A gait laboratory studies how people balance when their legs may move only as a walking robot's legs do. It needs an unpowered walking exoskeleton for the lower limbs, with rocker soles. A healthy volunteer wears it over ordinary clothes and shoes. Hips and knees must bend freely forwards and backwards, every other leg motion must be blocked, and the ankle must stay locked during a trial. Joint angles and the load under each foot are recorded throughout, with no lead to the room.

The laboratory fits each device to a series of volunteers, so leg length must change between trials without taking the legs apart. It is used indoors on dry, level floors, with an assistant present.

This is a mid-priced instrument. The maker is a small metalworking and prototype shop. It cannot lay up fibre composites, and two devices a year will not pay for moulds.

| Need | Target or limit |
|---|---|
| Volume | 2 a year |
| Wearer | up to 100 kg; hips 350 mm wide |
| Limb and shoe widths | thigh 150 mm, calf 90 mm, shoe 100 mm |
| Hip axis to knee axis | any length from 420 to 460 mm |
| Knee axis to floor | any length from 580 to 620 mm |
| Hip motion | at least 20° back, 90° forward |
| Knee motion | straight to at least 90° |
| Ankle | locked at 0, 5 or 10° of forward shin lean; holds 150 N m |
| Sole (fixed by the study) | 650 mm radius, at least 200 mm long |
| Foot load | measured up to 1,300 N a foot, wherever the sole touches |
| Angle resolution | 0.1° |
| Recording | at least 500 readings a second |
| Supply | 5 W for 4 h at 7.2 V, to suit the laboratory's chargers |
| Mass | at most 12 kg |

## Design

**Where the forces go**

1. **The locked ankle sizes the legs.** The wearer's weight passes from shoe to floor, and hips and knees swing freely. The ankle's 150 N m must be braced against the shin. I put that cuff 83 mm below the knee axis, to give it a long lever. At the shortest setting the lever is 575 − 128 − 83 = 364 mm, so the cuff carries 150 / 0.364 = 412 N. It sits 85 mm inboard of the link, which adds 412 × 0.085 = 35 N m of twist.

2. **One link runs outside each leg.** A second bar inside would take most of the twist, but the thigh straps already pass each other with only 15 mm between them. The link planes stand 220 mm from the body's middle.

**Keeping both hips in line**

3. **Two bent tubes join the hips behind the back.** I allow about 90 N m of sideways tilt at a pivot, an estimate still to be tested. A single 22 × 3 mm tube would bend about 2° between the hip and the middle of the back, and let the foot drift some 35 mm. Across the back, two such tubes 98 mm apart take the tilt as push and pull. They are 6061, welded into milled hip plates. A bought rucksack with a padded belt hangs on two stays and carries the electronics.

**Free joints that do not wobble**

4. **Hip and knee share one pivot unit.** Two 6905 bearings (25 × 42 × 9 mm) sit 24.2 mm apart, so they bear 4.55 kN × 24.2 mm = 110 N m. The smaller 20 × 32 × 7 mm size would reach only about 2.45 kN × 22.2 mm = 54 N m. The housings stand either side of a 10 mm middle plate, inside a fork formed by the thigh's outer plates.

5. **The stops are inside the joint.** A steel pin runs in an arc slot of 30 mm radius. At 150 N m its 10 mm collar presses with 5 kN on 7 mm of slot end, or 71 MPa. A TPU sleeve touches 0.3 mm earlier and softens the knock.

**Legs that change length**

6. **Each link is two halves that slide side by side.** Fixed links in 10 mm steps would need five pairs of thighs and five of shanks, and a stripped joint at every change. Sliding halves give 55 mm of travel under two M6 clamps, worked with one key from one side.

7. **The links are metal faces on light wood.** A solid aluminium shank, 64 × 23.3 × 419 mm, would weigh about 1.8 kg. Instead, 1.5 mm outer plates and 1 mm skins of 7075 cover spruce 18 mm thick. Just above the ankle shoulder, two plates 47.8 mm wide would take the 128 N m there at 128,000 / 1,142 mm³ = 112 MPa, even without help from skins and fitting. The thigh uses 35 mm of cedar, because its fork must span the pivot unit.

**Locking the ankle at a known angle**

8. **Pins hold the angle, not friction.** Friction alone, at a mean radius of 17 mm and a coefficient of 0.2, would need 44 kN, far beyond an M8 bolt. Two 6 mm shoulder screws, each 17 mm from the axis, carry 4.4 kN apiece. That is 156 MPa in shear, and 210 MPa where 3.5 mm of shoulder bears in the 6061 upright. Four pairs of holes give 0, 5, 7.5 and 10°.

**Holding the limb**

9. **The two cuffs have different jobs.** The shin arm is one piece of milled 7075, clamped on the link by three M5 bolts, because it carries the 412 N. The thigh arm only guides its link, so it is a hollow PA12 print. Both hold hot-bent ABS shells with renewable foam pads.

**Weighing the foot while it rolls**

10. **Four load cells are the only link between the upper and lower foot plates.** Two cells on the centre line would miss sideways shifts of load. The cells stand 176 × 72 mm apart. With 1,300 N on the sole's corner and the diagonally opposite cell idle, one cell sees about 1,600 N of its 1,960 N. The same landing would bend a 3 mm lower plate to about 290 MPa, above the 250 MPa I would let repeat. The plate is therefore 4 mm thick, which gives 290 × (3 / 4)² = 163 MPa.

11. **The rocker is MDF on four screws.** Solid aluminium would weigh about 1.2 kg a foot; MDF weighs under 0.4 kg and is cheap to replace. Bare, its varnished face would wear and could slip, so 2 mm of rubber is glued under it as a tread, with its outside at the 650 mm radius.

**Reading it without a tether**

12. **Each pivot has a magnet in its axle and a 14-bit sensor under a cover.** One step is 360 / 16,384 = 0.02°. The sensor touches nothing that turns. A small computer and a 7.2 V, 3.4 Ah pack ride in the rucksack: 24.5 Wh / 5 W = 4.9 h.

13. **Cables run outside, with slack where things move.** Bows above and below the thigh's tapes serve the length setting. The foot lead unplugs above the ankle, so the foot comes off whole.

**Making two a year**

- Link plates, skins, ribs and posts: laser-cut sheet. Outer plates are then reamed and chamfered, since either face may lie toward hand or leg.
- Cores and rockers: routed, with inside corners of 6 mm radius.
- Hip plates, knee tangs, ankle parts, shin arms and upper foot plates: milled.
- Housings, axles, caps, spacers and pins: turned.
- Covers, thigh arms, cable bushes and computer case: printed PA12.
- Shells and heel loops: ABS sheet, laser-cut and hot-bent.
- Bought: bearings, load cells, computer, battery, rucksack, belt, foot bindings, rubber soling for the treads, straps and screws.

**Assembly and service**

1. Weld the back frame in a jig with a bar through both hip bores.
2. Stack each link half on its dowels and bond it in a flat press.
3. Build the pivot units round hip plate and knee tang.
4. Slide each upper thigh half over its hip unit and screw it on, locating screws first; add the lower half, then the shank with its knee unit, and clamp the lengths.
5. Glue each tread to its rocker, build each foot from the upper plate down, and join it at the ankle.
6. Fit cuffs, encoders, rucksack, computer and cables; zero the angles with straight legs.

With the encoder cover off and the fork screws out, a pivot unit slides free for new bearings. Pads peel off to reach the shell screws.

**Check against the brief**

| Target | Verdict |
|---|---|
| 2 a year | Met: no moulds |
| Cost | Not costed: parts and shop hours must be priced before release |
| Wearer 100 kg | To be tested with the foot load |
| Hips 350 mm | Met: 394 mm between screw heads, 356 mm inside the belt |
| Thigh, calf, shoe | Met: 170, 102 and 111 mm |
| Hip to knee | Met: 410 to 465 mm |
| Knee to floor | Met: 575 to 630 mm |
| Hip motion | Met: 30° back, 105° forward |
| Knee motion | Met: 0 to 105° |
| Other leg motions blocked | Not shown: the hinges have one axis each, but the give of frame, links and cuffs under sideways load and twist must be worked out, then tested |
| Ankle angles | Met |
| Ankle 150 N m | Not met yet, and to be tested: see shank clamps |
| Sole | Met: 650 mm radius, 240 mm long |
| Foot load 1,300 N | Met at the cells; lower plate at about 163 MPa, to be tested |
| Resolution | Not shown yet: the 14-bit sensor's step is 0.02°, but its noise must be measured in the joint |
| Recording | To be tested |
| Supply | Met: 4.9 h |
| Mass 12 kg | To be weighed: budget 9 kg, pieces add up to about 10.4 kg |

**Trade-offs and open points**

One change required below before release is not yet in the model: it still has M6 shank clamp screws.

- At full ankle load the worst shank clamp face passes an estimated 1 kN across and 1.8 kN along its slot. Together that is 2.1 kN, against 2 kN of friction. So the face may slip, and along the slot only friction holds the set length. Clamps must stay dry and tight, and the first shank should be cycled on a rig. Before release their screws must become M8, which at the same stress give 2 × 36.6 / 20.1 = 3.6 kN; the tongues beside the wider slots have to be worked out anew. With sleeve nuts of 10 mm barrel, only 0.5 mm of skin would stay between the ribs' slits and the sliding edge, where M6 leaves 1.5 mm.
- MDF rockers suit neither wet floors nor long walks, even on their rubber treads. The treads' grip must be tried before release, because locked ankles can hardly catch a slip.

design.py (build123d, millimetres) builds the pieces and their assembly, and ends with product, the parts list, where each made piece names the folder of its shop programs. Its other words: bodies: what moves as one, the first standing still; joins: how the copies of a body hold; joints: a tree, each at 0 in the pose drawn; stops: copies that meet at the end of a range; cables: drawn only; order: each copy with the way it comes from, and how far; show: about six seconds of the product at work; stands: false if it is held, hung or bolted down; carries: the load of its use; yearly: how many are made in a year; spec: the ratings, loads, sizes and flows of such a product. Part 1 of 3:

FILE: design.py
"""INSPIIRE: a passive, instrumented leg exoskeleton on rocker soles.

The wearer faces -x; the left leg is at -y. Flat pieces of the legs are drawn in XY, with Y along the link and Z across it.
"""
from collections import defaultdict, namedtuple
from functools import cache
from math import ceil, cos, radians, sin, tan

from build123d import *


# ---- Settings and pose
THIGH, SHANK = 450, 615  # hip to knee; knee to the sole's underside
SHORTER, LONGER = 40, 15  # travel of each length setting
LEG_Y = 220  # mid-plane of each leg: hips of 395 pass between the forks' screws
ANKLE_X, ANKLE_Z = 50, 128
KNEE_AHEAD = 11  # the knee axis lies ahead of the shank's centre line
DORSIFLEXION, KNEE_BEND = 7.5, 10
HIP_BEND = KNEE_BEND - DORSIFLEXION
HIP_FLEXION, HIP_EXTENSION, KNEE_FLEXION = 105, 30, 105
KNEE_TO_ANKLE = SHANK - ANKLE_Z

# ---- Holes
CLEAR = {3: 3.4, 4: 4.5, 5: 5.5, 6: 6.6, 8: 8.4}
DOWEL, DOWEL_GLUED, DOWEL_CHAMFER = 4, 4.1, 0.4  # aluminium pins that line up a link's layers in the press, and stay in the bond
DOWEL_L = {"Thigh": 40, "Shank": 22}
PRESS_FIT = 0.02  # a hole is reamed this much under what is pressed into it
LEAD_IN = 0.5

# ---- Links: two five-layer halves each, whose tongues slide side by side
SHEET, SKIN = 1.5, 1
GLUE_LINE = 0.15  # between skin and plate, set by glass beads and kept 6 back from the sliding edge: the other half's tongue has this play a side
SLIDE_GAP = 0.2  # each side of the line on which two halves meet
PLATE_R, CORE_R, TIP_R = 3.5, 6, 3  # inside corners of plates and cores; outside corners
SHOULDER_SLOPE, STEP_SLOPE, PLATE_BLEND, SKIN_BLEND = 14, 36, 25, 12  # the shank is bent at every step, so its layers narrow by slopes and wide blends
BEVEL_L, BEVEL_T = 1.2, 0.3  # lead-in at a skin's tip
EDGE_BREAK = 0.3  # round an outer plate, on both faces, since either may lie toward hand and leg
Half = namedtuple("Half", "width core rib shoulder step slope tip clamp slot dowels")
THIGH_W, THIGH_CORE, THIGH_CLAMP = 80, 35, 152
SHANK_W, SHANK_CORE, UPPER_CLAMP, LOWER_CLAMP = 64, 18, 161, 170
THIGH_RIB, SHANK_RIB = SHEET, 2  # beside the clamp slots; the shank's are clamped harder, and twisted at every step
FACE_T = SKIN + GLUE_LINE + SHEET
THIGH_T, SHANK_T = THIGH_CORE + 2 * FACE_T, SHANK_CORE + 2 * FACE_T
TRAVEL = SHORTER + LONGER
MID_TRAVEL = (LONGER - SHORTER) / 2
TANG_DOWELS, FITTING_DOWELS = [(-9, -49), (8, -97)], [(-12, -45), (24, -45)]  # they locate knee tang and ankle fitting in the shank
THIGH_HALF = Half(THIGH_W, THIGH_CORE, THIGH_RIB, 68, 200, 0, 335, THIGH_CLAMP, THIGH + MID_TRAVEL - THIGH_CLAMP, [(-26, -57), (26, -57), (30, -326)])
SHANK_UPPER = Half(SHANK_W, SHANK_CORE, SHANK_RIB, 76, 217, STEP_SLOPE, 380, UPPER_CLAMP, KNEE_TO_ANKLE + MID_TRAVEL - LOWER_CLAMP, [*TANG_DOWELS, (24, -116), (24, -370)])
SHANK_LOWER = Half(SHANK_W, SHANK_CORE, SHANK_RIB, 60, 226, STEP_SLOPE, 367, LOWER_CLAMP, KNEE_TO_ANKLE + MID_TRAVEL - UPPER_CLAMP, [*FITTING_DOWELS, (16, -195), (24, -357)])
FORK_DEPTH, CRADLE_TOP = 46, 18  # the thigh's core starts this far from each axis, and the horns of its skins this far
SHANK_TOP, SHANK_END = 42, 26  # the shank's plates end this far from knee and ankle
CORE_WALL = 4  # round the windows of the thigh's cores
UPPER_CORE_WINDOWS, LOWER_CORE_WINDOWS = [(68, 124), (176, 236)], [(68, 124), (128, 180), (184, 236)]  # from and to, along the tongue
HEAD_WINDOW = FORK_DEPTH + CORE_WALL, THIGH_HALF.shoulder - CORE_WALL, -20, 20  # in the thigh's cores and skins: from and to along the link, and across it
SKIN_WINDOW, LOWER_SKIN_WINDOW = (72, 124, 14, 32), (132, 180, 14, 32)  # where the outer plate covers a thigh's skin
UPPER_CORE_SLOT, LOWER_CORE_SLOT, CORE_SLOT_W = (126, 250), (205, 260), 13  # in the shank's cores
NUT_HEAD, NUT_HEAD_T, NUT_BARREL, NUT_BARREL_L, CLAMP_SLOT = 15, 1.5, 8, 10, 8.4  # the clamps' sleeve nuts lie flat on the wearer's side
SHIM_D = 14  # DIN 988: at each clamp screw a shim fills the play and leads the force into the slot's ribs; the plates' free wings spring over the tongue
RIB_L, TAB_L, TAB_PLAY = 79, 6, 0.1
TAB_OFF = (RIB_L - TAB_L) / 2

# ---- Pivot unit of hips and knees
BEARING_ID, BEARING_OD, BEARING_W = 25, 42, 9  # 6905-2RS, 4.55 kN static: 110 N m of tilt at 24.2 between centres
RING_INNER, RING_OUTER, BEARING_SEAT = 30, 37, 41.98  # seat N7
MIDDLE_T, NOSE_R = 10, 38
SPACER_D, SPACER_BORE, SPACER_T = 29.5, 25.1, 2.6
HOUSING_D, HOUSING_T, FLANGE_T, HUB_D, LIP_D, LIP_T = 74, 12, 6, 48, 38, 1
SEAT_R, SEAT_PLAY, SEAT_ANGLES = 35.5, 0.1, (225, 315)  # two flats of each housing land in the V of a skin, which lines up its screws
FORK_FIT = 0.05  # each side of the unit, in the fork
FORK_W = THIGH_T / 2 - SHEET - FORK_FIT  # the housings' outer faces
BEARING_AT = MIDDLE_T / 2 + SPACER_T
HEAD_AT, HEAD_T = BEARING_AT + BEARING_W, 1.8
AXLE_L, AXLE_BORE, AXLE_BORE_L, AXLE_THREAD, AXLE_THREAD_L, AXLE_PITCH = 30, 19, 21.5, 20, 12, 1  # ground to h6: its inner rings are clamped, not pressed
CAP_L, CAP_PILOT_D, CAP_PILOT_L, CAP_RELIEF_D, CAP_RELIEF_L, CAP_KEY = 12.5, 24.95, 2.5, 18.4, 2, 10  # drawn up with 20 N m, it clamps the stack with 5 kN
SPANNER_D, SPANNER_R, SPANNER_L = 3, 9, 2.5
MAGNET_D, MAGNET_T, MAGNET_SEAT = 6, 2.5, 6.1
STOP_R, STOP_D, STOP_BORE, STOP_PLAY, STOP_L, STOP_SLOT = 30, 8, 4, 0.06, 36, 11
COLLAR_D, COLLAR_END = 10, 2  # the collar is the hard stop: 150 N m is 5 kN on 7 mm of the slot's end, 71 MPa
SLEEVE_D, SLEEVE_BORE, SLEEVE_L = 10.6, 7.8, 9  # the sleeve only takes the first 0.3 of a knock
Shoulder = namedtuple("Shoulder", "d length thread thread_l pitch head head_h key")
SHOULDER_PLAY = 0.04  # of a shoulder screw in its reamed holes
LOCATOR, LOCATOR_SEAT = Shoulder(4, 4, 3, 4, 0.5, 6, 2, 2), 3  # two of these clock each housing in its fork; they screw out again for a change of bearing or sleeve
LOCATOR_FLOAT = 0.4  # the second one's hole in the plate is a slot, this much longer than wide, which takes up the scatter of their distance
BOLT_R, SENSOR_HOLE = 32, 18


def polar(radius, angle):
    return radius * cos(radians(angle)), radius * sin(radians(angle))


def corners(x, y):
    return [(i * x, j * y) for i in (-1, 1) for j in (-1, 1)]


PIVOT_SCREWS = [polar(BOLT_R, a) for a in (20, 160, 200, 340)]
PIVOT_LOCATORS = [polar(BOLT_R, a) for a in SEAT_ANGLES]
RIM_SCREWS = [polar(BOLT_R, a) for a in (0, 45, 135, 180)]  # on the outer side only
COVER_SCREWS = corners(7, 32)
HOUSING_WINDOW, HOUSING_WINDOWS = 7, [polar(30.5, a) for a in (33, 61, 119, 147, 242, 298)]

# ---- Encoders
PCB_T, BOARD_R = 1.6, 3
COVER_W, COVER_L, COVER_H, COVER_R, COVER_WALL, COVER_BOSS, COVER_SEAT = 34, 76, 11.5, 7, 1.6, 6.4, 7.1
ENCODER_W, ENCODER_L, ENCODER_R, ENCODER_SOCKET, FOIL_T = 30, 72, 5, 14, 0.5
SENSOR_CABLE, FOOT_CABLE, CABLE_GRIP = 6.4, 6, 0.8
TAPE_W, TAPE_L, TAPE_T = 15, 24, 0.5
THIGH_TAPES = 191, 174  # from hip and knee
WIDE_TAPE, WIDE_TAPE_W, WIDE_TAPE_L = 128, 30, 38  # a third one, on the right thigh, from the knee
UPPER_SLACK, LOWER_SLACK = 0.24, 0.18  # the cable slides in the tapes, and above and below them it bows out by this share of its free length
SHANK_TAPE, PLUG_D, PLUG_L, PLUG_AT, PLUG_TAPE = 300, 12, 72, 74, 90  # from the ankle
PULL_STOP_W, PULL_STOP_T, PULL_STOP_HEAD = 2.5, 1.1, 4.5

# ---- Knee tang, x forward from the knee axis
TANG_END, TANG_HUB_R = 104, 22
TANG_SCREWS = [(11, -52), (-19, -67), (-2, -86)]
TANG_WINDOW = -3.5, -60, 18, 32  # x, y, width, length

# ---- Ankle
LUG_R, LUG_T, STOP_FACE, LUG_FILLET = 25, 12.5, 25, 2
LUG_FACE = SHANK_CORE / 2 - LUG_T  # the lug lies flush with the tongue, so that no neck parts them
FITTING_SCREWS = [(-20, 34), (20, 34), (0, 44)]
TAIL_END, TAIL_PRONG, TAIL_APEX = 175, 6, 100  # the fitting's tail takes the core's place up to the lower clamp, and tapers out in a V
TAIL_MID, TAIL_BORE, TAIL_BORE_PITCH = (SLIDE_GAP + SHANK_W / 2) / 2, 14, 15
TAIL_BORES = [(TAIL_MID + k * TAIL_BORE_PITCH / 2, TAIL_END, -LUG_FACE) for k in (-1, 1)]
TAIL_BORE_L = TAIL_END - SHANK_LOWER.shoulder
PILOT_D, PILOT_L, PILOT_PLAY, PILOT_DEPTH = 14, 2, 0.04, 2.5
INDEX_R, INDEX_SEAT = 17, 4.5  # 150 N m puts 4.4 kN on each of the two index screws
INDEX = Shoulder(6, 16, 5, 9.5, 0.8, 10, 4.5, 3)  # ISO 7379 6 x 16, M5
SETTINGS = {90: DORSIFLEXION, 135: 10, 180: 5, 225: 0}  # each pair of opposite holes lines up at its own dorsiflexion
LUG_INDEX = [polar(INDEX_R, a + half) for half in (0, 180) for a in SETTINGS]
UPRIGHT_INDEX = [polar(INDEX_R, a + half + setting) for half in (0, 180) for a, setting in SETTINGS.items()]
ANKLE_MID, ANKLE_SWING = 5, 5
UPRIGHT_T, UPRIGHT_FRONT, UPRIGHT_REAR, UPRIGHT_KNEE, UPRIGHT_TOP_W = 13, 0, 88, 80, 48
UPRIGHT_LOW, UPRIGHT_GROOVE, GROOVE_PLAY = 26, 3, 0.06  # a groove in its inner face takes the foot plate's edge
UPRIGHT_POCKETS, UPRIGHT_POCKET_T = [(20.5, 68, 27, 34), (59, 74, 20, 46)], 10.5  # in its inner face: x, z, length, height
POST_T, POST_TOP = 3, 80

# ---- Foot, about the middle of the rocker
SOLE_R, SOLE_L, SOLE_W, SOLE_T, SOLE_CORNER = 650, 240, 104, 24, 30
TREAD_T = 2  # rubber under the rocker, within the sole's height; its outside has the sole's radius
SOLE_SCREWS, SOLE_SEAT, SOLE_CBORE = corners(76, 36), 12, 16
SOLE_POCKETS = [(0, 76, 60, 9), (-66, 44, 44, 4), (66, 44, 44, 4)]  # x, length, width, depth: 12 of board stay under them
LOWER_T, CLINCH_HOLE = 4, 6.4
LOWER_WINDOWS = [(0, 0, 128, 88), (-91, 0, 42, 50), (91, 0, 42, 50)]
PLATE_L, PLATE_W, PLATE_Z, PLATE_T, DECK_T = 290, 124, 30, 15, 1.5
DECK_Z, PLATE_MID = PLATE_Z + PLATE_T, PLATE_Z + PLATE_T / 2
UPRIGHT_IN = PLATE_W / 2 - UPRIGHT_GROOVE  # from the foot's middle to the upright's inner face
FOOT_Y = LEG_Y + LUG_FACE - UPRIGHT_T - UPRIGHT_IN
UPRIGHT_SCREWS = 7, 25, 43, 61
POST_SCREWS = UPRIGHT_SCREWS[1::2]
CELL_X, CELL_Y = 88, 36  # 1300 N on a corner of the sole gives one cell 1600 N at most, of its 1960
CELLS = corners(CELL_X, CELL_Y)
CELL_W, CELL_T, CELL_BOSS_D, CELL_BOSS_L, CELL_POCKET, CELL_RELIEF = 34, 4, 10, 9, 36, 22
CELL_STOP = 0.25  # a cell's tongue moves 0.2 at its rating, and lands on the plate after this much
CELL_SCREWS = [(-12, -12), (12, 12)]
CELL_Z = SOLE_T + LOWER_T + CELL_BOSS_L
OUTER_RAIL, INNER_RAIL, RAIL_TAP, RAIL_BOSS, RIM, PLATE_RIB, BAY_R = 16, 3, 12, 14, 1.6, 3, 3.5  # the outer rail takes the ankle's 150 N m
CROSS_RIBS, WIRE_WAY, WIRE_WAY_Y = (-56, 34), 6, 29  # x of the ribs between the rails; the round notches for the cells' leads
CABLE_X, CABLE_WAY_L, CABLE_WAY = -14, 16, 8  # a slot on the rail's neutral line, which the lead's plug passes
BUSH_PLAY, BUSH_LIP = 0.2, 1.5
FOOT_BOARD_L, FOOT_BOARD_W, FOOT_BOARD_Z, FOOT_BOSS = 56, 52, 37.5, 7
FOOT_BOARD_SCREWS, CELL_SOCKET_Y = corners(24, 22), 8
HEEL_T, HEEL_Z, HEEL_H, HEEL_FRONT, HEEL_BACK = 3, 48, 52, 30, 148
HEEL_R, HEEL_OFF = (UPRIGHT_IN + PLATE_W / 2) / 2 - HEEL_T, -UPRIGHT_GROOVE / 2  # it lies inside upright and post, and takes a shoe of 111 between its nuts
HEEL_CENTRE = HEEL_BACK - HEEL_T - HEEL_R
HEEL_NUT_HEAD, HEEL_NUT_T, HEEL_BARREL, HEEL_BARREL_L, HEEL_SEAT = 13, 2, 7, 5.5, 3
BINDING_X, BINDING_Z, HEEL_SCREW_X = 42, 70, 76
BINDING_LEAN, BINDING_REACH, BINDING_T, BINDING_W, BINDING_TAB, BINDING_EYE = 47, 150, 3, 44, 20, 11
UPRIGHT_OUT, POST_OUT = UPRIGHT_IN + UPRIGHT_T, PLATE_W / 2 + POST_T
BINDING_HALF, BINDING_OFF = (UPRIGHT_OUT + POST_OUT) / 2 + BINDING_T, (UPRIGHT_OUT - POST_OUT) / 2
BINDING_PAD_T, BINDING_PAD_W, BINDING_PAD_AT = 9, 58, 48
STUD_AT, STUD_D, RATCHET_ANGLE, RATCHET_W, LADDER_W, LADDER_L, LADDER_PITCH, LADDER_TEETH = 62, 9, 52, 26, 18, 82, 4, 17

# ---- Cuffs: x leads away from the link's centre line, y toward the other leg
Cuff = namedtuple("Cuff", "edge link at high centre crown drop half leg bare band_at band strap")
THIGH_CUFF = Cuff(THIGH_W / 2, THIGH_T - 2 * GLUE_LINE, 150, 40, 117, 92, 46, 94, 20, 4, 0, 44, 38)  # takes a thigh 170 across
SHIN_CUFF = Cuff(SHANK_W / 2, SHANK_T - 2 * GLUE_LINE, 83, 36, 85, 57, 0, 60, 36, 8, 2, 52, 25)
FORK_L, FORK_LAP, FORK_PLAY, FORK_PITCH, FORK_TAP, PEG_D, PEG_AT = 30, 14, 0.2, 12, 15, 8, 22
ARM_SEAT, ARM_BACK, ARM_OUTER_R, ARM_INNER_R, ARM_END, ARM_GAP, PADDLE_LIP = 102, 118, 50, 30, 14, 0.5, 4  # the thigh's printed arm
ARM_WALL, INNER_WALL, ARM_WEB = 3, 4.5, 2  # outside and inside of its bend; the three webs between them
SHELL_T, SHELL_FLAT, SHELL_R, SHELL_SCREW, PAD_T = 3, 16, 8, 10, 6
WEB_T, STRAP_BAR, STRAP_SLOT, STRAP_TAIL, STRAP_LEAD, STRAP_RISE = 1.5, 6, 4, 55, 30, 9
INSERT_D, INSERT_L = 5, 6
YOKE_CROWN_T, YOKE_TIP_T, YOKE_FLAT, YOKE_GAP = 5.5, 2.5, 12, 2  # the shin's milled arm is a yoke round the shell, with room for the strap inside its tips
YOKE_HALF, YOKE_LEG = SHIN_CUFF.half + YOKE_GAP, STRAP_BAR + STRAP_SLOT
YOKE_TIP = SHIN_CUFF.crown - YOKE_HALF + SHELL_FLAT / 2 - YOKE_LEG
YOKE_SLOT_X, YOKE_SLOT_L, YOKE_SLOT_R = YOKE_TIP + STRAP_BAR + STRAP_SLOT / 2, SHIN_CUFF.strap + 3.5, 1.7
CHEEK_IN, CHEEK_T, CHEEK_PLAY, THROAT, THROAT_R = SHANK_CORE / 2 + SKIN, 2, 0.1, 8, 7.5  # its fork: the thick inner cheek lies on the link, and the thin outer one springs by the play
CHEEK_OUT = CHEEK_IN + CHEEK_PLAY + CHEEK_T
ROOT_FRONT, ROOT_R, ROOT_NECK, ROOT_END, ROOT_HOLE, ROOT_HOLE_AT = 43, 10, 22, 62, 10, (35, 20)  # from the fork into the yoke
CHEEK_TAP, CHEEK_DRILL = 10, 12.5

# ---- Back frame: p runs along the tubes, q square to them, from the hip axis
FRAME_TILT = 22
TUBE_D, TUBE_WALL, TUBE_BEND, TUBE_BACK = 22, 3, 66, 165
UPPER_Q, LOWER_Q, UPPER_START, LOWER_START = 78, -20, 24, 52
TUBE_CAP, TUBE_CAP_T, TUBE_VENT = TUBE_D - 2 * TUBE_WALL - 0.2, 2, 3
FRAME_MID = (UPPER_Q + LOWER_Q) / 2
WEB_PLATE_T, HIP_HUB_R, HIP_TOP, HIP_FRONT, FINGER_END, FINGER_W, HIP_WAIST, TUBE_SLOT, TUBE_SLOT_R = 8, 44, 95, 8, 98, 35, 66, 22.2, 4
STAY_Y, STAY_W, STAY_T, STAY_L, STAY_SADDLE, STAY_PITCH, BELT_PITCH = 60, 16, 10, 124, 4, 25, 14
STAY_HOLES = -STAY_PITCH, -BELT_PITCH, BELT_PITCH, STAY_PITCH
STAY_FRONT = TUBE_BACK + TUBE_D / 2 - STAY_SADDLE
STAY_BACK = STAY_FRONT + STAY_T
TIE_ANGLE, TIE_W = 20, 9

# ---- Rucksack: rows of height above the hips, front, rear and half width
SACK = [(-58, 185, 272, 95), (-46, 152, 295, 118), (-20, 128, 307, 134), (30, 115, 311, 142), (95, 102, 312, 144), (150, 108, 308, 143), (195, 119, 295, 141),
        (215, 124, 281, 140), (245, 129, 252, 138), (285, 131, 226, 135), (325, 130, 214, 133), (361, 127, 210, 132), (381, 125, 209, 131), (430, 123, 210, 128), (500, 128, 212, 120)]
HOOD = [(378, 195, 226, 75), (394, 172, 248, 108), (424, 146, 266, 134), (470, 120, 269, 143), (522, 118, 267, 141), (567, 124, 256, 128), (598, 143, 236, 102), (613, 172, 208, 62)]
SACK_WALL, SACK_ROUND, SACK_LIP, SACK_RECESS_Q = 3, 0.42, -27, 100
FLAP_W, FLAP_H, FLAP_R, FLAP_P, FLAP_FOLD = 240, 156, 20, 235, 336
EYELET, EYELET_Z, FOOT_EYELET_X, FOOT_EYELET_Z = 18, 18, 176, 20  # wide enough for the leads' plugs
SHOULDER = [(142, 498), (110, 538), (80, 582), (18, 622), (-56, 590), (-102, 500), (-112, 385)]
SHOULDER_Y, SHOULDER_W, SHOULDER_T = 90, 56, 12
SACK_STRAP_W, SACK_STRAP_T, HOOD_STRAP_Y, HOOD_BUCKLE, LIFTER = 20, 3, 50, (214, 345), [(78, 584), (118, 588), (172, 578)]
HEM, HEM_FRONT, HEM_REAR = [(158, 109, 307, 143), (170, 112, 304, 142)], 140, 250  # the side pockets' mouths
WING_ROOT, WING_TURN, WING = (196, 141), 20, [(0, 56), (0, 122), (60, 112), (118, 105, 4), (112, 72, 8)]  # a cloth wing on each side takes the shoulder webbing: along it and up
WING_AT, WING_Z, WING_LAP, WING_SLANT, WEBBING_W = 112, 119, 58, 35, 27  # where the webbing comes onto the wing; its box-stitched end
WEBBING = [(-112, 100, 385, 90, 22), (-90, 138, 340, 48, 24), (-48, 166, 288, 12, WEBBING_W), (15, 178, 205, -5, WEBBING_W)]  # x, y, z, twist, width
LOCK_L, LOCK_T, LOCK_RIM, WEBBING_TAIL = 30, 7, 4, [(-120, 402), (-130, 370), (-132, 310), (-138, 250)]  # ladder buckles
ZIP_W, ZIP_T, PULL_L, PULL_W = 6, 2, 30, 8
HOOD_HEM, HOOD_ZIP = ((120, 562), (272, 418)), ((205, 615), (275, 450))  # in the side view
SEAM_W, SEAM_T = 4, 1.5
SIDE_SEAMS = [((186, 226), (180, 350)), ((248, 152), (236, 26)), ((230, 28), (198, 42)), ((235, 20), (230, -36))]  # side panel, side pocket and bottom panel, in the side view
GATHERS, GATHER_PITCH, GATHER_L, GATHER_LEAN = 7, 17, 34, 70  # folds that the elastic hem draws into the hood
ZIP_PULLS = [(236, 134, 540), (284, 129, 140)]
BELT_LOW, BELT_TOP, BELT_FRONT, BELT_HALF, BELT_R, BELT_T, BELT_WING = -25, 112, -146, 190, 110, 12, -76
BELT_LOCK = 122  # degrees round the belt's front corner
BELT_ARCH = THIGH_W / 2 + 3  # the wings stand clear of the turning forks
BELT_BACK = TUBE_BACK - TUBE_D / 2 - 0.5
BELT_WEB_Z, BELT_WEB_H, LUMBAR_W, LUMBAR_H, LUMBAR_SEAT, LUMBAR_HOLE, LUMBAR_SLEEVE = 22, 50, 150, 54, 6, 16, 8
BELT_TAIL = [(66, 72), (44, 20, 60), (58, -45, 60), (48, -112, 2), (67, -114, 2), (78, -44, 60), (64, 20, 60), (84, 66)]  # the loose end of the right hip stabiliser
WING_LOCK = 32, 88  # its ladder buckle, along the wing and up
SIDE_STRAP_T, BUCKLE_L, BUCKLE_H, BUCKLE_T, BUCKLE_WINDOW = 2, 26, 27, 7, 11
LOWER_BUCKLE_X, UPPER_BUCKLE_X, LOWER_TAIL_LEAN, UPPER_TAIL_LEAN = 219, 166, 19, 8
LOWER_TAIL = [(-9, 6), (7, -7), (-80, -108, 4), (-96, -95, 4)]
UPPER_TAIL = [(0, 9), (-40, 30, 8), (-78, -62, 60), (-68, -126, 3), (-51, -123, 3), (-61, -64, 45), (-33, 7, 4), (0, -9)]

# ---- Computer case: x across the back, y along the stays
CASE_L, CASE_W, CASE_H, CASE_WALL, CASE_R, CASE_FOOT, LID_T = 180, 136, 40, 1.6, 5, 12, 1.5
BOARD_Z, HUB_Z, BOSS_D, PILOT_HOLE, PILOT_HOLE_L = 9.5, 22.2, 7, 2.3, 9  # the interface board is a cape: it stands on the computer's header
LID_SCREWS = corners(45, 63)
SHELF_X, SHELF_L, SHELF_W, SWITCH_X, JACK_X, JACK_HOLE = -68, 44, 34, -77, -57, 8.3  # switch and charge socket stay in the case when its lid comes off
GLAND_Y, GLAND_W, GLAND_LIP, GLAND_BORE = 52, 14, 2, 6  # slit rubber glands slide into open notches, so each lead goes in with its plugs on
GLAND_Z = CASE_H - GLAND_W / 2
COMPUTER_W, COMPUTER_L, HEADER_X, HEADER_Y, HEADER_PITCH, HEADER_ROWS, HEADER_H = 54.6, 86.4, 24.13, 4.5, 2.54, 23, 8.5  # BeagleBone Black; its header P9 is at +x
COMPUTER_SCREWS = [(-24.1, -28.6), (24.1, -28.6), (-21, 37.5), (21, 37.5)]
HUB_W, HUB_L, HUB_SOCKET_Y, HUB_EDGE, BATTERY_SOCKET, SWITCH_SOCKET, CHARGE_SOCKET = 76, 124, 47, 33, 12, -12, 10
HUB_SCREWS = corners(33.5, 30)
BATTERY_X, BATTERY_W, BATTERY_L, BATTERY_T, BATTERY_R, BATTERY_Z, BATTERY_PLAY, BATTERY_STRAP = 63, 37, 70, 19, 8, 7.5, 0.4, 16
CRADLE_PITCH, CRADLE_RIB, BRIDGE_T, VENTS, VENT_PITCH, VENT_L, VENT_W = 22, 3, 2.5, 8, 9, 26, 3
SWITCH_L, SWITCH_W = 19.2, 12.9

# ---- Standard parts: head diameter, head height, key
BUTTON = {3: (5.7, 1.65, 2), 4: (7.6, 2.2, 2.5), 5: (9.5, 2.75, 3), 6: (10.5, 3.3, 4), 8: (14, 4.4, 5)}  # ISO 7380
SUNK_D, SUNK_H = 9, 2.5  # ISO 10642 M4
WASHER = {5: (10, 5.3, 1), 6: (12, 6.4, 1.6)}  # ISO 7089
LARGE_WASHER = (15, 5.3, 1.2)  # ISO 7093 M5
THIN_NUT = 13, 4  # ISO 4035 M8
UP = (Align.CENTER, Align.CENTER, Align.MIN)
DOWN = (Align.CENTER, Align.CENTER, Align.MAX)


# ======== Sketches that several pieces use
def outline(*points):
    """A flat shape through corners (x, y) or (x, y, radius)."""
    with BuildSketch() as shape:
        Polygon(*[p[:2] for p in points], align=None)
        for x, y, *radius in points:
            if radius:
                fillet(shape.vertices().sort_by_distance((x, y, 0))[0], radius[0])
    return shape.sketch


def both_edges(*points):
    """A shape that is symmetric about x, from the corners of its upper edge."""
    return outline(*[(x, -y, *radius) for x, y, *radius in points], *points[::-1])


def discs(diameter, places):
    with BuildSketch() as shape:
        with Locations(*places):
            Circle(diameter / 2)
    return shape.sketch


def half_section(*points):
    """The section of a turned piece, from points (radius, z)."""
    return Plane.XZ * outline(*points)


def stop_slot(start, end):
    """The arc in which the stop sleeve runs; it meets the ends at these two angles."""
    short = (STOP_SLOT - SLEEVE_D) / 2 / radians(STOP_R)
    with BuildSketch() as shape:
        with BuildLine(mode=Mode.PRIVATE) as path:
            CenterArc((0, 0), STOP_R, start + short, end - start - 2 * short)
        SlotArc(path.wire(), STOP_SLOT)
    return shape.sketch


def plate_tongue(half):
    """An outer plate's corners below its shoulder: three quarters of the width, then one quarter."""
    edge, quarter = half.width / 2, half.width / 4
    return [(SLIDE_GAP - quarter, half.slope / 2 - half.step, TIP_R), (quarter + SLIDE_GAP, -half.slope / 2 - half.step, PLATE_BLEND if half.slope else PLATE_R),
            (quarter + SLIDE_GAP, -half.tip, TIP_R), (edge, -half.tip, TIP_R)]


def plate_shoulder(half, radius, slope=0):
    return [(-half.width / 2, slope - half.shoulder, TIP_R), (SLIDE_GAP - half.width / 4, -half.shoulder, radius)]


def rib_offset(half):
    return (CLAMP_SLOT + half.rib) / 2


def rib_room(half):
    """How far the room for the slot ribs goes into a core, and how far along it from the slot's middle."""
    return half.width / 8 + rib_offset(half) + half.rib / 2 + TAB_PLAY, RIB_L / 2 + CORE_R


def inner_tongue(half, ribs=False):
    """The corners of a skin's or core's tongue, half as wide as the link; a core leaves room for the slot ribs."""
    floor, reach = rib_room(half)
    start, end, tip = reach - half.slot, -reach - half.slot, [(SLIDE_GAP, -half.tip, TIP_R), (half.width / 2, -half.tip, TIP_R)]
    if not ribs:
        return tip
    beyond = [(floor, end, CORE_R), (SLIDE_GAP, end), *tip] if half.tip + end > CORE_R else [(floor, -half.tip, TIP_R), tip[1]]
    return [(SLIDE_GAP, start), (floor, start, CORE_R), *beyond]


def inner_shoulder(half, top, left, radius=CORE_R, slope=0):
    return [(half.width / 2, -top), (left, -top), (left, slope - half.shoulder, TIP_R), (SLIDE_GAP, -half.shoulder, radius)]


def cuff_notch(cuff, radius):
    """Corners of the notch in a link's edge that takes a cuff fork or its insert."""
    floor, reach = cuff.edge - FORK_LAP - FORK_PLAY, cuff.high / 2 + FORK_PLAY
    return [(cuff.edge, -cuff.at - reach), (floor, -cuff.at - reach, radius), (floor, -cuff.at + reach, radius), (cuff.edge, -cuff.at + reach)]


def cuff_screw(cuff):
    return cuff.edge - FORK_LAP / 2, -cuff.at


def cuff_side_screws(cuff):
    return [(cuff.edge - FORK_LAP / 2, -cuff.at + k * FORK_PITCH) for k in (-1, 1)]


def clamp_screw(half):
    return -half.width / 8, -half.clamp


def clamp_slot(half):
    """The slot for the other half's clamp screw and sleeve nut, and the four slits for the ribs' tabs."""
    with BuildSketch() as shape:
        with Locations((half.width / 8, -half.slot)):
            SlotOverall(TRAVEL + NUT_BARREL, CLAMP_SLOT, rotation=90)
            with Locations(*corners(rib_offset(half), TAB_OFF)):
                Rectangle(half.rib + 2 * TAB_PLAY, TAB_L + 2 * TAB_PLAY)
    return shape.sketch


def sheet_piece(shape, thickness, *openings):
    with BuildPart() as piece:
        extrude(shape, thickness)
        for opening in openings:
            extrude(opening, thickness, mode=Mode.SUBTRACT)
    return piece.part


def link_plate(half, shape, *openings):
    """All edges of its shape are chamfered; the openings lie under heads, and stay square."""
    with BuildPart() as plate:
        extrude(shape, SHEET)
        chamfer(plate.faces().filter_by(Plane.XY).edges(), EDGE_BREAK)
        for opening in (discs(DOWEL_GLUED, half.dowels), discs(NUT_BARREL - PRESS_FIT, [clamp_screw(half)]), *openings):
            extrude(opening, SHEET, mode=Mode.SUBTRACT)
    return plate.part


def link_skin(half, shape, *openings):
    """Its tip is bevelled on both faces, to enter between the other half's plates."""
    with BuildPart() as skin:
        add(sheet_piece(shape, SKIN, clamp_slot(half), discs(DOWEL_GLUED, half.dowels), *openings))
        with BuildSketch(Plane.YZ):
            for face, inward in ((0, BEVEL_T), (SKIN, -BEVEL_T)):
                add(outline((-half.tip, face), (BEVEL_L - half.tip, face), (-half.tip, face + inward)))
        extrude(amount=half.width, mode=Mode.SUBTRACT)
    return skin.part


def core_windows(*spans):
    """Windows in a core or skin, each from and to along the link, and from and to across it."""
    with BuildSketch() as shape:
        for start, end, left, right in spans:
            with Locations(((left + right) / 2, -(start + end) / 2)):
                RectangleRounded(right - left, end - start, CORE_R)
    return shape.sketch


def dowel(link):
    with BuildPart() as pin:
        Cylinder(DOWEL / 2, DOWEL_L[link], align=UP)
        chamfer(pin.edges().filter_by(GeomType.CIRCLE), DOWEL_CHAMFER)
    return pin.part


# ======== Thigh
def locator_slot():
    """It points at the first locating screw's hole, so that its flanks clock the housing."""
    with BuildSketch() as shape:
        with Locations(PIVOT_LOCATORS[1]):
            SlotCenterToCenter(LOCATOR_FLOAT, LOCATOR.d)
    return shape.sketch


def thigh_plate(notch):
    half, edge = THIGH_HALF, THIGH_W / 2
    with BuildSketch() as shape:
        add(outline((-edge, 0), *plate_shoulder(half, PLATE_R), *plate_tongue(half), *notch, (edge, 0)))
        Circle(edge)
        Circle(SENSOR_HOLE / 2, mode=Mode.SUBTRACT)
        with Locations(*COVER_SCREWS, *RIM_SCREWS):  # like the sensor's hole, these stay empty on the wearer's side
            Circle(CLEAR[3] / 2, mode=Mode.SUBTRACT)
    return link_plate(half, shape.sketch, discs(CLEAR[4], PIVOT_SCREWS), discs(LOCATOR.d, PIVOT_LOCATORS[:1]), locator_slot())


def make_thigh_upper_plate():
    return thigh_plate(cuff_notch(THIGH_CUFF, PLATE_R))


def make_thigh_lower_plate():
    return thigh_plate([])


def thigh_skin(*openings):
    """Its head is a V that cradles a bearing housing."""
    edge, apex = THIGH_W / 2, (SEAT_R + SEAT_PLAY) / cos(radians(45))
    right = [(edge, -CRADLE_TOP, 2), (apex - CRADLE_TOP, -CRADLE_TOP, 2), (apex - FORK_DEPTH, -FORK_DEPTH, PLATE_R)]
    left = [(-x, y, radius) for x, y, radius in right[::-1]]
    return link_skin(THIGH_HALF, outline(*right, *left, *inner_shoulder(THIGH_HALF, FORK_DEPTH, -edge)[2:], *inner_tongue(THIGH_HALF)), core_windows(HEAD_WINDOW, SKIN_WINDOW), *openings)


def make_thigh_upper_skin():
    return thigh_skin(discs(CLEAR[5], [cuff_screw(THIGH_CUFF)]), discs(CLEAR[4], cuff_side_screws(THIGH_CUFF)))


def make_thigh_lower_skin():
    return thigh_skin(core_windows(LOWER_SKIN_WINDOW))


def thigh_core(spans, notch=(), *more):
    half, left, right = THIGH_HALF, SLIDE_GAP + CORE_WALL, THIGH_W / 2 - CORE_WALL
    floor, reach = rib_room(half)
    windows = [(start, end, left, right) for start, end in spans] + [(spans[-1][1] + CORE_WALL, half.tip - 16, floor + CORE_WALL, right), HEAD_WINDOW]
    shape = outline(*inner_shoulder(half, FORK_DEPTH, -THIGH_W / 2), *inner_tongue(half, True), *notch)
    return sheet_piece(shape, THIGH_CORE, discs(DOWEL_GLUED, half.dowels), core_windows(*windows, *more))


def make_thigh_upper_core():
    (_, start), (end, _) = UPPER_CORE_WINDOWS
    beside_insert = start + CORE_WALL, end - CORE_WALL, SLIDE_GAP + CORE_WALL, THIGH_W / 2 - FORK_LAP - FORK_PLAY - CORE_WALL
    return thigh_core(UPPER_CORE_WINDOWS, cuff_notch(THIGH_CUFF, CORE_R), beside_insert)


def make_thigh_lower_core():
    return thigh_core(LOWER_CORE_WINDOWS)


def slot_rib(half):
    """Stands on edge beside a clamp slot and keeps the screw's force off the core."""
    with BuildSketch() as shape:
        Rectangle(RIB_L, half.core)
        with Locations((-TAB_OFF, 0), (TAB_OFF, 0)):
            Rectangle(TAB_L, half.core + 2 * (SKIN - TAB_PLAY))
    return sheet_piece(shape.sketch, half.rib)


def make_thigh_rib():
    return slot_rib(THIGH_HALF)


def make_thigh_dowel():
    return dowel("Thigh")


def make_cuff_insert():
    """The hard block in the thigh's core, tapped from both faces for the cuff's screws."""
    x, y = FORK_LAP / 2, THIGH_CUFF.high / 2
    with BuildPart() as block:
        extrude(outline((x, -y), (x, y), (-x, y, CORE_R), (-x, -y, CORE_R)), THIGH_CORE)
        for at, thread, drill in ((0, 5, 4.2), (-FORK_PITCH, 4, 3.3), (FORK_PITCH, 4, 3.3)):
            with Locations((0, at, THIGH_CORE), Location((0, at, 0), (180, 0, 0))):
                CounterBoreHole(drill / 2, thread / 2, FORK_TAP)
    return block.part


# ======== Shank; its upper half is drawn with x forward, its lower half with x to the rear
TANG_HOLES = [(x + KNEE_AHEAD, y) for x, y in TANG_SCREWS]
FITTING_HOLES = [(x, -y) for x, y in FITTING_SCREWS]
ARM_BOLTS = [cuff_screw(SHIN_CUFF), *cuff_side_screws(SHIN_CUFF)]
NECK_REAR = SLIDE_GAP - SHANK_W / 4


def make_shank_upper_plate():
    half = SHANK_UPPER
    shape = outline((SHANK_W / 2, -SHANK_TOP, TIP_R), (NECK_REAR, -SHANK_TOP, TIP_R), *plate_tongue(half), *cuff_notch(SHIN_CUFF, PLATE_R))
    return link_plate(half, shape, discs(CLEAR[5], TANG_HOLES))


def make_shank_upper_skin():
    half = SHANK_UPPER
    shape = outline(*inner_shoulder(half, SHANK_TOP, NECK_REAR), *inner_tongue(half))
    return link_skin(half, shape, discs(CLEAR[5], TANG_HOLES + ARM_BOLTS))


def shank_core(half, end, slot):
    """A strip of wood with a slot down its middle, where twist hardly loads it."""
    window = core_windows((*slot, TAIL_MID - CORE_SLOT_W / 2, TAIL_MID + CORE_SLOT_W / 2))
    return sheet_piece(outline(*end, *inner_tongue(half, True)), SHANK_CORE, discs(DOWEL_GLUED, half.dowels), window)


def make_shank_upper_core():
    return shank_core(SHANK_UPPER, [(SHANK_W / 2, -TANG_END), (SLIDE_GAP, -TANG_END)], UPPER_CORE_SLOT)


def ankle_shoulder(top):
    return inner_shoulder(SHANK_LOWER, top, -SHANK_W / 2, SKIN_BLEND, SHOULDER_SLOPE)


def tail_end(play=0):
    """Corners of the V in which the ankle fitting's tail meets the core, from the sliding edge to the rear."""
    end, prong = -TAIL_END - play, TAIL_PRONG + play
    return [(SLIDE_GAP, end), (SLIDE_GAP + prong, end, CORE_R + play), (TAIL_MID, -TAIL_APEX - 8 * play, CORE_R - play), (SHANK_W / 2 - prong, end, CORE_R + play), (SHANK_W / 2, end)]


def make_shank_lower_plate():
    half = SHANK_LOWER
    shape = outline((SHANK_W / 2, -SHANK_END), (-SHANK_W / 2, -SHANK_END), *plate_shoulder(half, PLATE_BLEND, SHOULDER_SLOPE), *plate_tongue(half))
    return link_plate(half, shape, discs(CLEAR[5], FITTING_HOLES))


def make_shank_lower_skin():
    return link_skin(SHANK_LOWER, outline(*ankle_shoulder(SHANK_END), *inner_tongue(SHANK_LOWER)), discs(CLEAR[5], FITTING_HOLES))


def make_shank_lower_core():
    return shank_core(SHANK_LOWER, tail_end(GLUE_LINE)[::-1], LOWER_CORE_SLOT)


def make_shank_rib():
    return slot_rib(SHANK_UPPER)


def make_shank_dowel():
    return dowel("Shank")


def make_knee_tang():
    """The shank's head: it turns between the knee's housings, and its tail takes the core's place."""
    front, rear, inner = SHANK_W / 2 - KNEE_AHEAD, NECK_REAR - KNEE_AHEAD, SLIDE_GAP - KNEE_AHEAD
    tail = outline((front, 0), (rear, 0), (rear, -SHANK_UPPER.shoulder, TIP_R), (inner, -SHANK_UPPER.shoulder, CORE_R), (inner, -TANG_END, 1), (front, -TANG_END, 1))
    with BuildPart() as tang:
        with BuildSketch():
            add(tail)
            with BuildLine():
                rim = CenterArc((0, 0), NOSE_R, 72, 140)
                Polyline(rim @ 1, (rear, -SHANK_TOP + 8), (front, -SHANK_TOP + 8), (front, TANG_HUB_R), rim @ 0)
            make_face()
            add(stop_slot(90, 90 + KNEE_FLEXION), mode=Mode.SUBTRACT)
        extrude(amount=MIDDLE_T / 2, both=True)
        with BuildSketch():
            add(tail)
            with Locations((0, -SHANK_TOP)):
                Rectangle(SHANK_W, SHANK_TOP, align=(Align.CENTER, Align.MIN), mode=Mode.SUBTRACT)
        extrude(amount=SHANK_CORE / 2, both=True)
        with Locations((0, 0, MIDDLE_T / 2), Location((0, 0, -MIDDLE_T / 2), (180, 0, 0))):
            CounterSinkHole(BEARING_ID / 2, BEARING_ID / 2 + LEAD_IN, counter_sink_angle=90)
        with Locations(*TANG_SCREWS):
            Hole(5 / 2)
        with BuildSketch():
            with Locations(TANG_WINDOW[:2]):
                RectangleRounded(*TANG_WINDOW[2:], CORE_R)
        extrude(amount=SHANK_CORE, both=True, mode=Mode.SUBTRACT)
        with Locations((-KNEE_AHEAD, 0)):
            with Locations(*TANG_DOWELS):
                Hole(DOWEL_GLUED / 2)
            with Locations(*ARM_BOLTS):
                Hole(CLEAR[5] / 2)
    return tang.part


# ======== Pivot unit
def make_bearing_housing():
    hub, seat, flange = HUB_D / 2, BEARING_SEAT / 2, HOUSING_T - FLANGE_T
    with BuildPart() as housing:
        revolve(half_section((LIP_D / 2, 0), (hub - LEAD_IN, 0), (hub, LEAD_IN), (hub, flange), (HOUSING_D / 2 - LEAD_IN, flange), (HOUSING_D / 2, flange + LEAD_IN),
                             (HOUSING_D / 2, HOUSING_T - 1), (HOUSING_D / 2 - 1, HOUSING_T), (seat + LEAD_IN, HOUSING_T), (seat, HOUSING_T - LEAD_IN), (seat, LIP_T), (LIP_D / 2, LIP_T)), Axis.Z)
        with Locations(*[Rot(0, 0, a) * Pos(SEAT_R, 0) for a in SEAT_ANGLES]):
            Box(HOUSING_D / 2, HOUSING_D / 2, HOUSING_T, align=(Align.MIN, Align.CENTER, Align.MIN), mode=Mode.SUBTRACT)
        for places, diameter in ((PIVOT_SCREWS, 4), (COVER_SCREWS + RIM_SCREWS, 3), (HOUSING_WINDOWS, HOUSING_WINDOW)):
            with Locations(*places):
                Hole(diameter / 2, 2 * HOUSING_T)
        with Locations(*[(x, y, HOUSING_T) for x, y in PIVOT_LOCATORS]):
            CounterBoreHole(LOCATOR.thread / 2, LOCATOR.d / 2, LOCATOR_SEAT)
        with Locations(Location((0, -STOP_R, flange), (180, 0, 0))):
            CounterSinkHole((STOP_D - PRESS_FIT) / 2, STOP_D / 2 + 0.3, HOUSING_T, 90)
    return housing.part


def make_axle():
    """Hollow, with the magnet's seat and two holes for a pin spanner in its head; z = 0 is under the head."""
    shaft, head, thread, bore = BEARING_ID / 2, SPACER_D / 2, AXLE_THREAD / 2, AXLE_BORE / 2
    with BuildPart() as axle:
        revolve(half_section((0, HEAD_T), (head - LEAD_IN, HEAD_T), (head, HEAD_T - LEAD_IN), (head, 0), (shaft, 0), (shaft, LEAD_IN - AXLE_L), (shaft - LEAD_IN, -AXLE_L),
                             (thread + LEAD_IN, -AXLE_L), (thread, LEAD_IN - AXLE_L), (thread, AXLE_THREAD_L - AXLE_L), (bore, AXLE_THREAD_L - AXLE_L), (bore, AXLE_BORE_L - AXLE_L),
                             (0, AXLE_BORE_L - AXLE_L + bore * tan(radians(31)))), Axis.Z)
        with Locations((0, 0, HEAD_T)):
            Hole(MAGNET_SEAT / 2, MAGNET_T)
            with Locations((-SPANNER_R, 0), (SPANNER_R, 0)):
                Hole(SPANNER_D / 2, SPANNER_L)
    return axle.part


def make_axle_cap():
    """Its pilot enters the inner bearing and backs the thin flange."""
    thread, head, pilot, relief = AXLE_THREAD / 2, SPACER_D / 2, CAP_PILOT_D / 2, CAP_PILOT_L + CAP_RELIEF_L
    with BuildPart() as cap:
        revolve(half_section((0, HEAD_T), (head - LEAD_IN, HEAD_T), (head, HEAD_T - LEAD_IN), (head, 0), (pilot, 0), (pilot, LEAD_IN - CAP_PILOT_L), (pilot - LEAD_IN, -CAP_PILOT_L),
                             (CAP_RELIEF_D / 2, -CAP_PILOT_L), (CAP_RELIEF_D / 2, -relief), (thread, -relief), (thread, 0.8 - CAP_L), (thread - 0.8, -CAP_L), (0, -CAP_L)), Axis.Z)
        with BuildSketch():
            RegularPolygon(CAP_KEY / 2, 6, major_radius=False)
        extrude(amount=CAP_L + 1, both=True, mode=Mode.SUBTRACT)
    return cap.part


def ring(outside, inside, length):
    with BuildPart() as piece:
        Cylinder(outside / 2, length, align=UP)
        Hole(inside / 2)
    return piece.part


def make_spacer():
    return ring(SPACER_D, SPACER_BORE, SPACER_T)


def make_stop_pin():
    """Pressed into the outer housing up to its collar; its other end slips into the inner one. z = 0 is the joint's mid-plane."""
    press, collar, slip, end, flange = STOP_D / 2, COLLAR_D / 2, (STOP_D - STOP_PLAY) / 2, STOP_L / 2, FORK_W - FLANGE_T
    with BuildPart() as pin:
        revolve(half_section((0, end), (press - LEAD_IN, end), (press, end - LEAD_IN), (press, flange), (collar, flange), (collar, -COLLAR_END), (slip, -COLLAR_END),
                             (slip, LEAD_IN - end), (slip - LEAD_IN, -end), (0, -end)), Axis.Z)
        Hole(STOP_BORE / 2)
    return pin.part


def make_stop_sleeve():
    return ring(SLEEVE_D, SLEEVE_BORE, SLEEVE_L)


def make_inner_ring():
    with BuildPart() as inner:
        add(ring(RING_INNER, BEARING_ID, BEARING_W))
        chamfer(inner.edges().filter_by(GeomType.CIRCLE).group_by(SortBy.RADIUS)[0], 0.3)
    return inner.part


def make_outer_ring():
    """With its balls and seals."""
    seal, inside, outside, c = RING_INNER / 2 + 0.05, RING_OUTER / 2, BEARING_OD / 2, 0.3
    with BuildPart() as outer:
        revolve(half_section((seal, c), (inside, c), (inside, 0), (outside - c, 0), (outside, c), (outside, BEARING_W - c), (outside - c, BEARING_W),
                             (inside, BEARING_W), (inside, BEARING_W - c), (seal, BEARING_W - c)), Axis.Z)
    return outer.part

def circuit_board(width, length, radius, holes):
    with BuildSketch() as shape:
        RectangleRounded(width, length, radius)
    return sheet_piece(shape.sketch, PCB_T, discs(3.2, holes))


def make_encoder_board():
    return circuit_board(ENCODER_W, ENCODER_L, ENCODER_R, COVER_SCREWS)


def make_encoder_foil():
    """Keeps the board's underside off the thigh's plate."""
    with BuildSketch() as shape:
        RectangleRounded(ENCODER_W, ENCODER_L, ENCODER_R)
    return sheet_piece(shape.sketch, FOIL_T, discs(SENSOR_HOLE, [(0, 0)]), discs(CLEAR[3], COVER_SCREWS))


def make_encoder_cover():
    """Its four bosses clamp board and foil to the thigh, and its rim stays the foil's thickness clear; a cable leaves between them at each end."""
    with BuildPart() as cover:
        with BuildSketch():
            RectangleRounded(COVER_W, COVER_L, COVER_R)
        extrude(amount=COVER_H)
        fillet(cover.edges().group_by(Axis.Z)[-1], 2)
        with BuildSketch():
            RectangleRounded(COVER_W - 2 * COVER_WALL, COVER_L - 2 * COVER_WALL, COVER_R - COVER_WALL)
        extrude(amount=COVER_H - COVER_WALL, mode=Mode.SUBTRACT)
        x, y = COVER_SCREWS[-1]
        with BuildSketch(Plane.XY.offset(PCB_T)):
            with Locations(*corners(0, y + 0.5)[:2]):
                RectangleRounded(2 * x + 10, 9, 2)
        extrude(amount=COVER_H - COVER_WALL - PCB_T)
        with BuildSketch(Plane.XY.offset(COVER_SEAT)):
            with Locations(*corners(x, y + 3)):
                SlotCenterToCenter(6, COVER_BOSS, rotation=90)
        extrude(amount=COVER_H, mode=Mode.SUBTRACT)
        with Locations(*COVER_SCREWS):
            Hole(CLEAR[3] / 2, COVER_H)
        with BuildSketch(Plane.XZ):
            SlotCenterToCenter(2 * PCB_T + SENSOR_CABLE + 0.4, SENSOR_CABLE + 0.2, rotation=90)
        extrude(amount=COVER_L, both=True, mode=Mode.SUBTRACT)
        with Locations((0, -y, PCB_T + SENSOR_CABLE - CABLE_GRIP), (0, y, PCB_T + SENSOR_CABLE - CABLE_GRIP)):  # cord grips
            Box(SENSOR_CABLE + 0.2, 2, 2, align=UP)
    return cover.part


# ======== Ankle
def make_ankle_fitting():
    """The left one: a tongue with a long hollow tail in the shank, and a lug outside the foot's upright; z = 0 is the face on which they are clamped."""
    edge = SHANK_W / 2
    tongue = outline(*[(x, -y, *radius) for x, y, *radius in (ankle_shoulder(STOP_FACE) + tail_end())[::-1]])
    with BuildPart() as fitting:
        with BuildSketch():
            with BuildLine():
                nose = CenterArc((0, 0), LUG_R, 195, 150)
                Polyline(nose @ 1, (edge, STOP_FACE - 5), (edge, STOP_FACE), (-edge, STOP_FACE), (-edge, STOP_FACE - 5), nose @ 0)
            make_face()
        extrude(amount=LUG_T)
        extrude(Pos(0, 0, LUG_T) * tongue, -SHANK_CORE)
        fillet(fitting.edges().filter_by(Axis.X).sort_by_distance((0, STOP_FACE, 0))[0], LUG_FILLET)
        Cylinder((PILOT_D - PILOT_PLAY) / 2, PILOT_L, align=DOWN)
        chamfer(fitting.edges().filter_by(GeomType.CIRCLE).filter_by_position(Axis.Z, -PILOT_L, -PILOT_L), 0.3)
        Hole(CLEAR[8] / 2)
        for places, diameter in ((LUG_INDEX, INDEX.d), (FITTING_SCREWS, 5), ([(x, -y) for x, y in FITTING_DOWELS], DOWEL_GLUED)):
            with Locations(*places):
                Hole(diameter / 2)
        with Locations(*[Location(mouth, (90, 0, 0)) for mouth in TAIL_BORES]):
            Cylinder(TAIL_BORE / 2, TAIL_BORE_L, align=UP, mode=Mode.SUBTRACT)
    return fitting.part


def make_right_ankle_fitting():
    with BuildPart() as fitting:
        add(mirror(make_ankle_fitting(), Plane.YZ, mode=Mode.PRIVATE))
    return fitting.part


def about_ankle(x, z):
    return x - ANKLE_X, z - ANKLE_Z


HEEL_SCREWS = [about_ankle(x, BINDING_Z) for x in (BINDING_X, HEEL_SCREW_X)]


def upright_pockets():
    with BuildSketch() as shape:
        for x, z, length, height in UPRIGHT_POCKETS:
            with Locations(about_ankle(x, z)):
                RectangleRounded(length, height, CORE_R)
    return shape.sketch


def make_left_upright():
    """Its two top corners meet the fitting at the ends of the ankle's setting."""
    swing, reach = radians(ANKLE_SWING), UPRIGHT_TOP_W / 2
    height = TIP_R + (STOP_FACE - TIP_R - (reach - TIP_R) * sin(swing)) / cos(swing)
    rear, front, rear_low, front_low = [tuple(Vector(x, y).rotate(Axis.Z, ANKLE_MID))[:2] for x, y in ((reach, height), (-reach, height), (reach, -8), (-reach, -8))]
    shape = outline((*about_ankle(UPRIGHT_FRONT, UPRIGHT_LOW), TIP_R), (*about_ankle(UPRIGHT_REAR, UPRIGHT_LOW), TIP_R), (*about_ankle(UPRIGHT_REAR, UPRIGHT_KNEE), 15), (*rear_low, 15),
                    (*rear, TIP_R), (*front, TIP_R), (*front_low, 15), (*about_ankle(UPRIGHT_FRONT, UPRIGHT_KNEE), 15))
    with BuildPart() as upright:
        extrude(shape, UPRIGHT_T)
        chamfer(upright.edges().group_by(Axis.Z)[-1], LUG_FILLET)
        extrude(upright_pockets(), UPRIGHT_POCKET_T, mode=Mode.SUBTRACT)
        with Locations(about_ankle(ANKLE_X, PLATE_MID)):
            Box(PLATE_L, PLATE_T + GROOVE_PLAY, UPRIGHT_GROOVE, align=UP, mode=Mode.SUBTRACT)
        with Locations(*[about_ankle(x, PLATE_MID) for x in UPRIGHT_SCREWS]):
            Hole(CLEAR[6] / 2)
        with Locations(*[Location(place, (180, 0, 0)) for place in HEEL_SCREWS]):
            CounterBoreHole(CLEAR[5] / 2, HEEL_BARREL / 2 + 0.1, HEEL_SEAT)
        Hole(8 / 2)
        with Locations((0, 0, UPRIGHT_T)):
            CounterSinkHole(PILOT_D / 2, PILOT_D / 2 + 0.3, PILOT_DEPTH, 90)
            with Locations(*UPRIGHT_INDEX):
                CounterBoreHole(5 / 2, INDEX.d / 2, INDEX_SEAT)
    return upright.part


def make_right_upright():
    with BuildPart() as upright:
        add(mirror(make_left_upright(), Plane.XY.offset(UPRIGHT_T / 2), mode=Mode.PRIVATE))
    return upright.part


def make_inner_post():
    """Screwed to the foot plate's inner edge, for heel loop and binding."""
    (front, rear), reach = POST_SCREWS, POST_TOP - BINDING_Z
    corners_at = [(front - reach, PLATE_Z, 5), (rear + reach, PLATE_Z, 9), (HEEL_SCREW_X + reach, POST_TOP - 2 * reach, 9), (HEEL_SCREW_X + reach, POST_TOP, 9), (BINDING_X - reach, POST_TOP, 9), (front - reach, DECK_Z, 9)]
    return sheet_piece(outline(*[(*about_ankle(x, z), radius) for x, z, radius in corners_at]), POST_T, discs(HEEL_BARREL + 0.2, HEEL_SCREWS),
                       discs(CLEAR[6], [about_ankle(x, PLATE_MID) for x in POST_SCREWS]))


# ======== Foot
def sole_plan():
    with BuildSketch() as shape:
        RectangleRounded(SOLE_L, SOLE_W, SOLE_CORNER)
    return shape.sketch


def make_rocker():
    with BuildPart() as rocker:
        extrude(sole_plan(), SOLE_T)
        with BuildSketch(Plane.XZ):
            with Locations((0, SOLE_R)):
                Circle(SOLE_R - TREAD_T)
        extrude(amount=SOLE_W, both=True, mode=Mode.INTERSECT)
        for x, length, width, depth in SOLE_POCKETS:
            with BuildSketch(Plane.XY.offset(SOLE_T)):
                with Locations((x, 0)):
                    RectangleRounded(length, width, CORE_R)
            extrude(amount=-depth, mode=Mode.SUBTRACT)
        with Locations(*SOLE_SCREWS):
            Hole(CLEAR[5] / 2)
            Cylinder(SOLE_CBORE / 2, SOLE_SEAT, align=UP, mode=Mode.SUBTRACT)
    return rocker.part


def make_tread():
    """Cut from flat sheet and bent on as it is glued; its holes let the rocker's screws and washers pass."""
    with BuildPart() as tread:
        extrude(sole_plan(), SOLE_T)
        with BuildSketch(Plane.XZ):
            with Locations((0, SOLE_R)):
                Circle(SOLE_R)
                Circle(SOLE_R - TREAD_T, mode=Mode.SUBTRACT)
        extrude(amount=SOLE_W, both=True, mode=Mode.INTERSECT)
        with Locations(*SOLE_SCREWS):
            Cylinder(SOLE_CBORE / 2, SOLE_SEAT, align=UP, mode=Mode.SUBTRACT)
    return tread.part


def make_lower_foot_plate():
    with BuildPart() as plate:
        with BuildSketch():
            add(sole_plan())
            for x, y, length, width in LOWER_WINDOWS:
                with Locations((x, y)):
                    RectangleRounded(length, width, CORE_R, mode=Mode.SUBTRACT)
        extrude(amount=LOWER_T)
        with Locations(*SOLE_SCREWS):
            Hole(CLINCH_HOLE / 2)
        with Locations(*[Location(cell, (180, 0, 0)) for cell in CELLS]):
            CounterSinkHole(CLEAR[4] / 2, SUNK_D / 2, counter_sink_angle=90)
    return plate.part


def foot_pockets():
    """The left upper plate's pockets by their depth from its underside."""
    edge, near, far, middle = PLATE_W / 2, CELL_X - CELL_POCKET / 2 - PLATE_RIB, CELL_X + CELL_POCKET / 2 + PLATE_RIB, CELL_Y - CELL_POCKET / 2 - RIM
    with BuildSketch() as seats:
        with Locations(*CELLS):
            RectangleRounded(CELL_POCKET, CELL_POCKET, BAY_R)
    with BuildSketch() as bays:
        SlotOverall(PLATE_L - 2 * RIM, PLATE_W - 2 * RIM)
        Rectangle(2 * far, PLATE_W, mode=Mode.SUBTRACT)
        with Locations((0, (OUTER_RAIL - INNER_RAIL) / 2)):
            Rectangle(2 * near, PLATE_W - OUTER_RAIL - INNER_RAIL)
        with Locations((-CELL_X, 0), (CELL_X, 0)):
            Rectangle(CELL_POCKET, 2 * middle)
        with Locations(*[(x, 0) for x in CROSS_RIBS]):
            Rectangle(PLATE_RIB, PLATE_W, mode=Mode.SUBTRACT)
        with Locations(*[(x + 2, edge) for x in POST_SCREWS]):
            Rectangle(RAIL_BOSS, 2 * RAIL_TAP, mode=Mode.SUBTRACT)
        fillet(bays.vertices().filter_by(lambda v: abs(v.Y) > 1), BAY_R)
    seat = CELL_Z + CELL_T - PLATE_Z
    return [(PLATE_T - DECK_T, bays.sketch), (seat, seats.sketch), (seat + CELL_STOP, discs(CELL_RELIEF, CELLS))]


FOOT_BOSSES = [(CABLE_X + x, y) for x, y in FOOT_BOARD_SCREWS]
DECK_SCREWS = [(x + dx, y + (dy if y > 0 else -dy)) for x, y in CELLS for dx, dy in CELL_SCREWS]


def make_upper_foot_plate():
    """The left one: a strong rail beside the upright, and ribs round the cells, under a thin deck."""
    with BuildPart() as plate:
        with BuildSketch():
            SlotOverall(PLATE_L, PLATE_W)
        extrude(amount=PLATE_T)
        for depth, shape in foot_pockets():
            extrude(shape, depth, mode=Mode.SUBTRACT)
        with Locations((0, -WIRE_WAY_Y), (0, WIRE_WAY_Y)):
            Cylinder(WIRE_WAY / 2, 2 * CELL_X, rotation=(0, 90, 0), mode=Mode.SUBTRACT)
        extrude(Pos(0, 0, PLATE_T) * discs(FOOT_BOSS, FOOT_BOSSES), FOOT_BOARD_Z - DECK_Z)
        with Locations(*FOOT_BOSSES):
            Hole(3 / 2)
        with Locations(*[Location((x, -PLATE_W / 2, PLATE_T / 2), (90, 0, 0)) for x in UPRIGHT_SCREWS]):
            CounterBoreHole(5 / 2, 6 / 2, RAIL_TAP, OUTER_RAIL)
        with Locations(*[Location((x, PLATE_W / 2, PLATE_T / 2), (-90, 0, 0)) for x in POST_SCREWS]):
            Hole(6 / 2, OUTER_RAIL)
        with BuildSketch(Plane.XZ):
            with Locations((CABLE_X, PLATE_T / 2)):
                SlotOverall(CABLE_WAY_L, CABLE_WAY)
        extrude(amount=PLATE_W / 2, mode=Mode.SUBTRACT)
        with Locations(*[(x, y, PLATE_T) for x, y in DECK_SCREWS]):
            CounterSinkHole(CLEAR[4] / 2, SUNK_D / 2, counter_sink_angle=90)
    return plate.part


def make_right_upper_foot_plate():
    with BuildPart() as plate:
        add(mirror(make_upper_foot_plate(), Plane.XZ, mode=Mode.PRIVATE))
    return plate.part
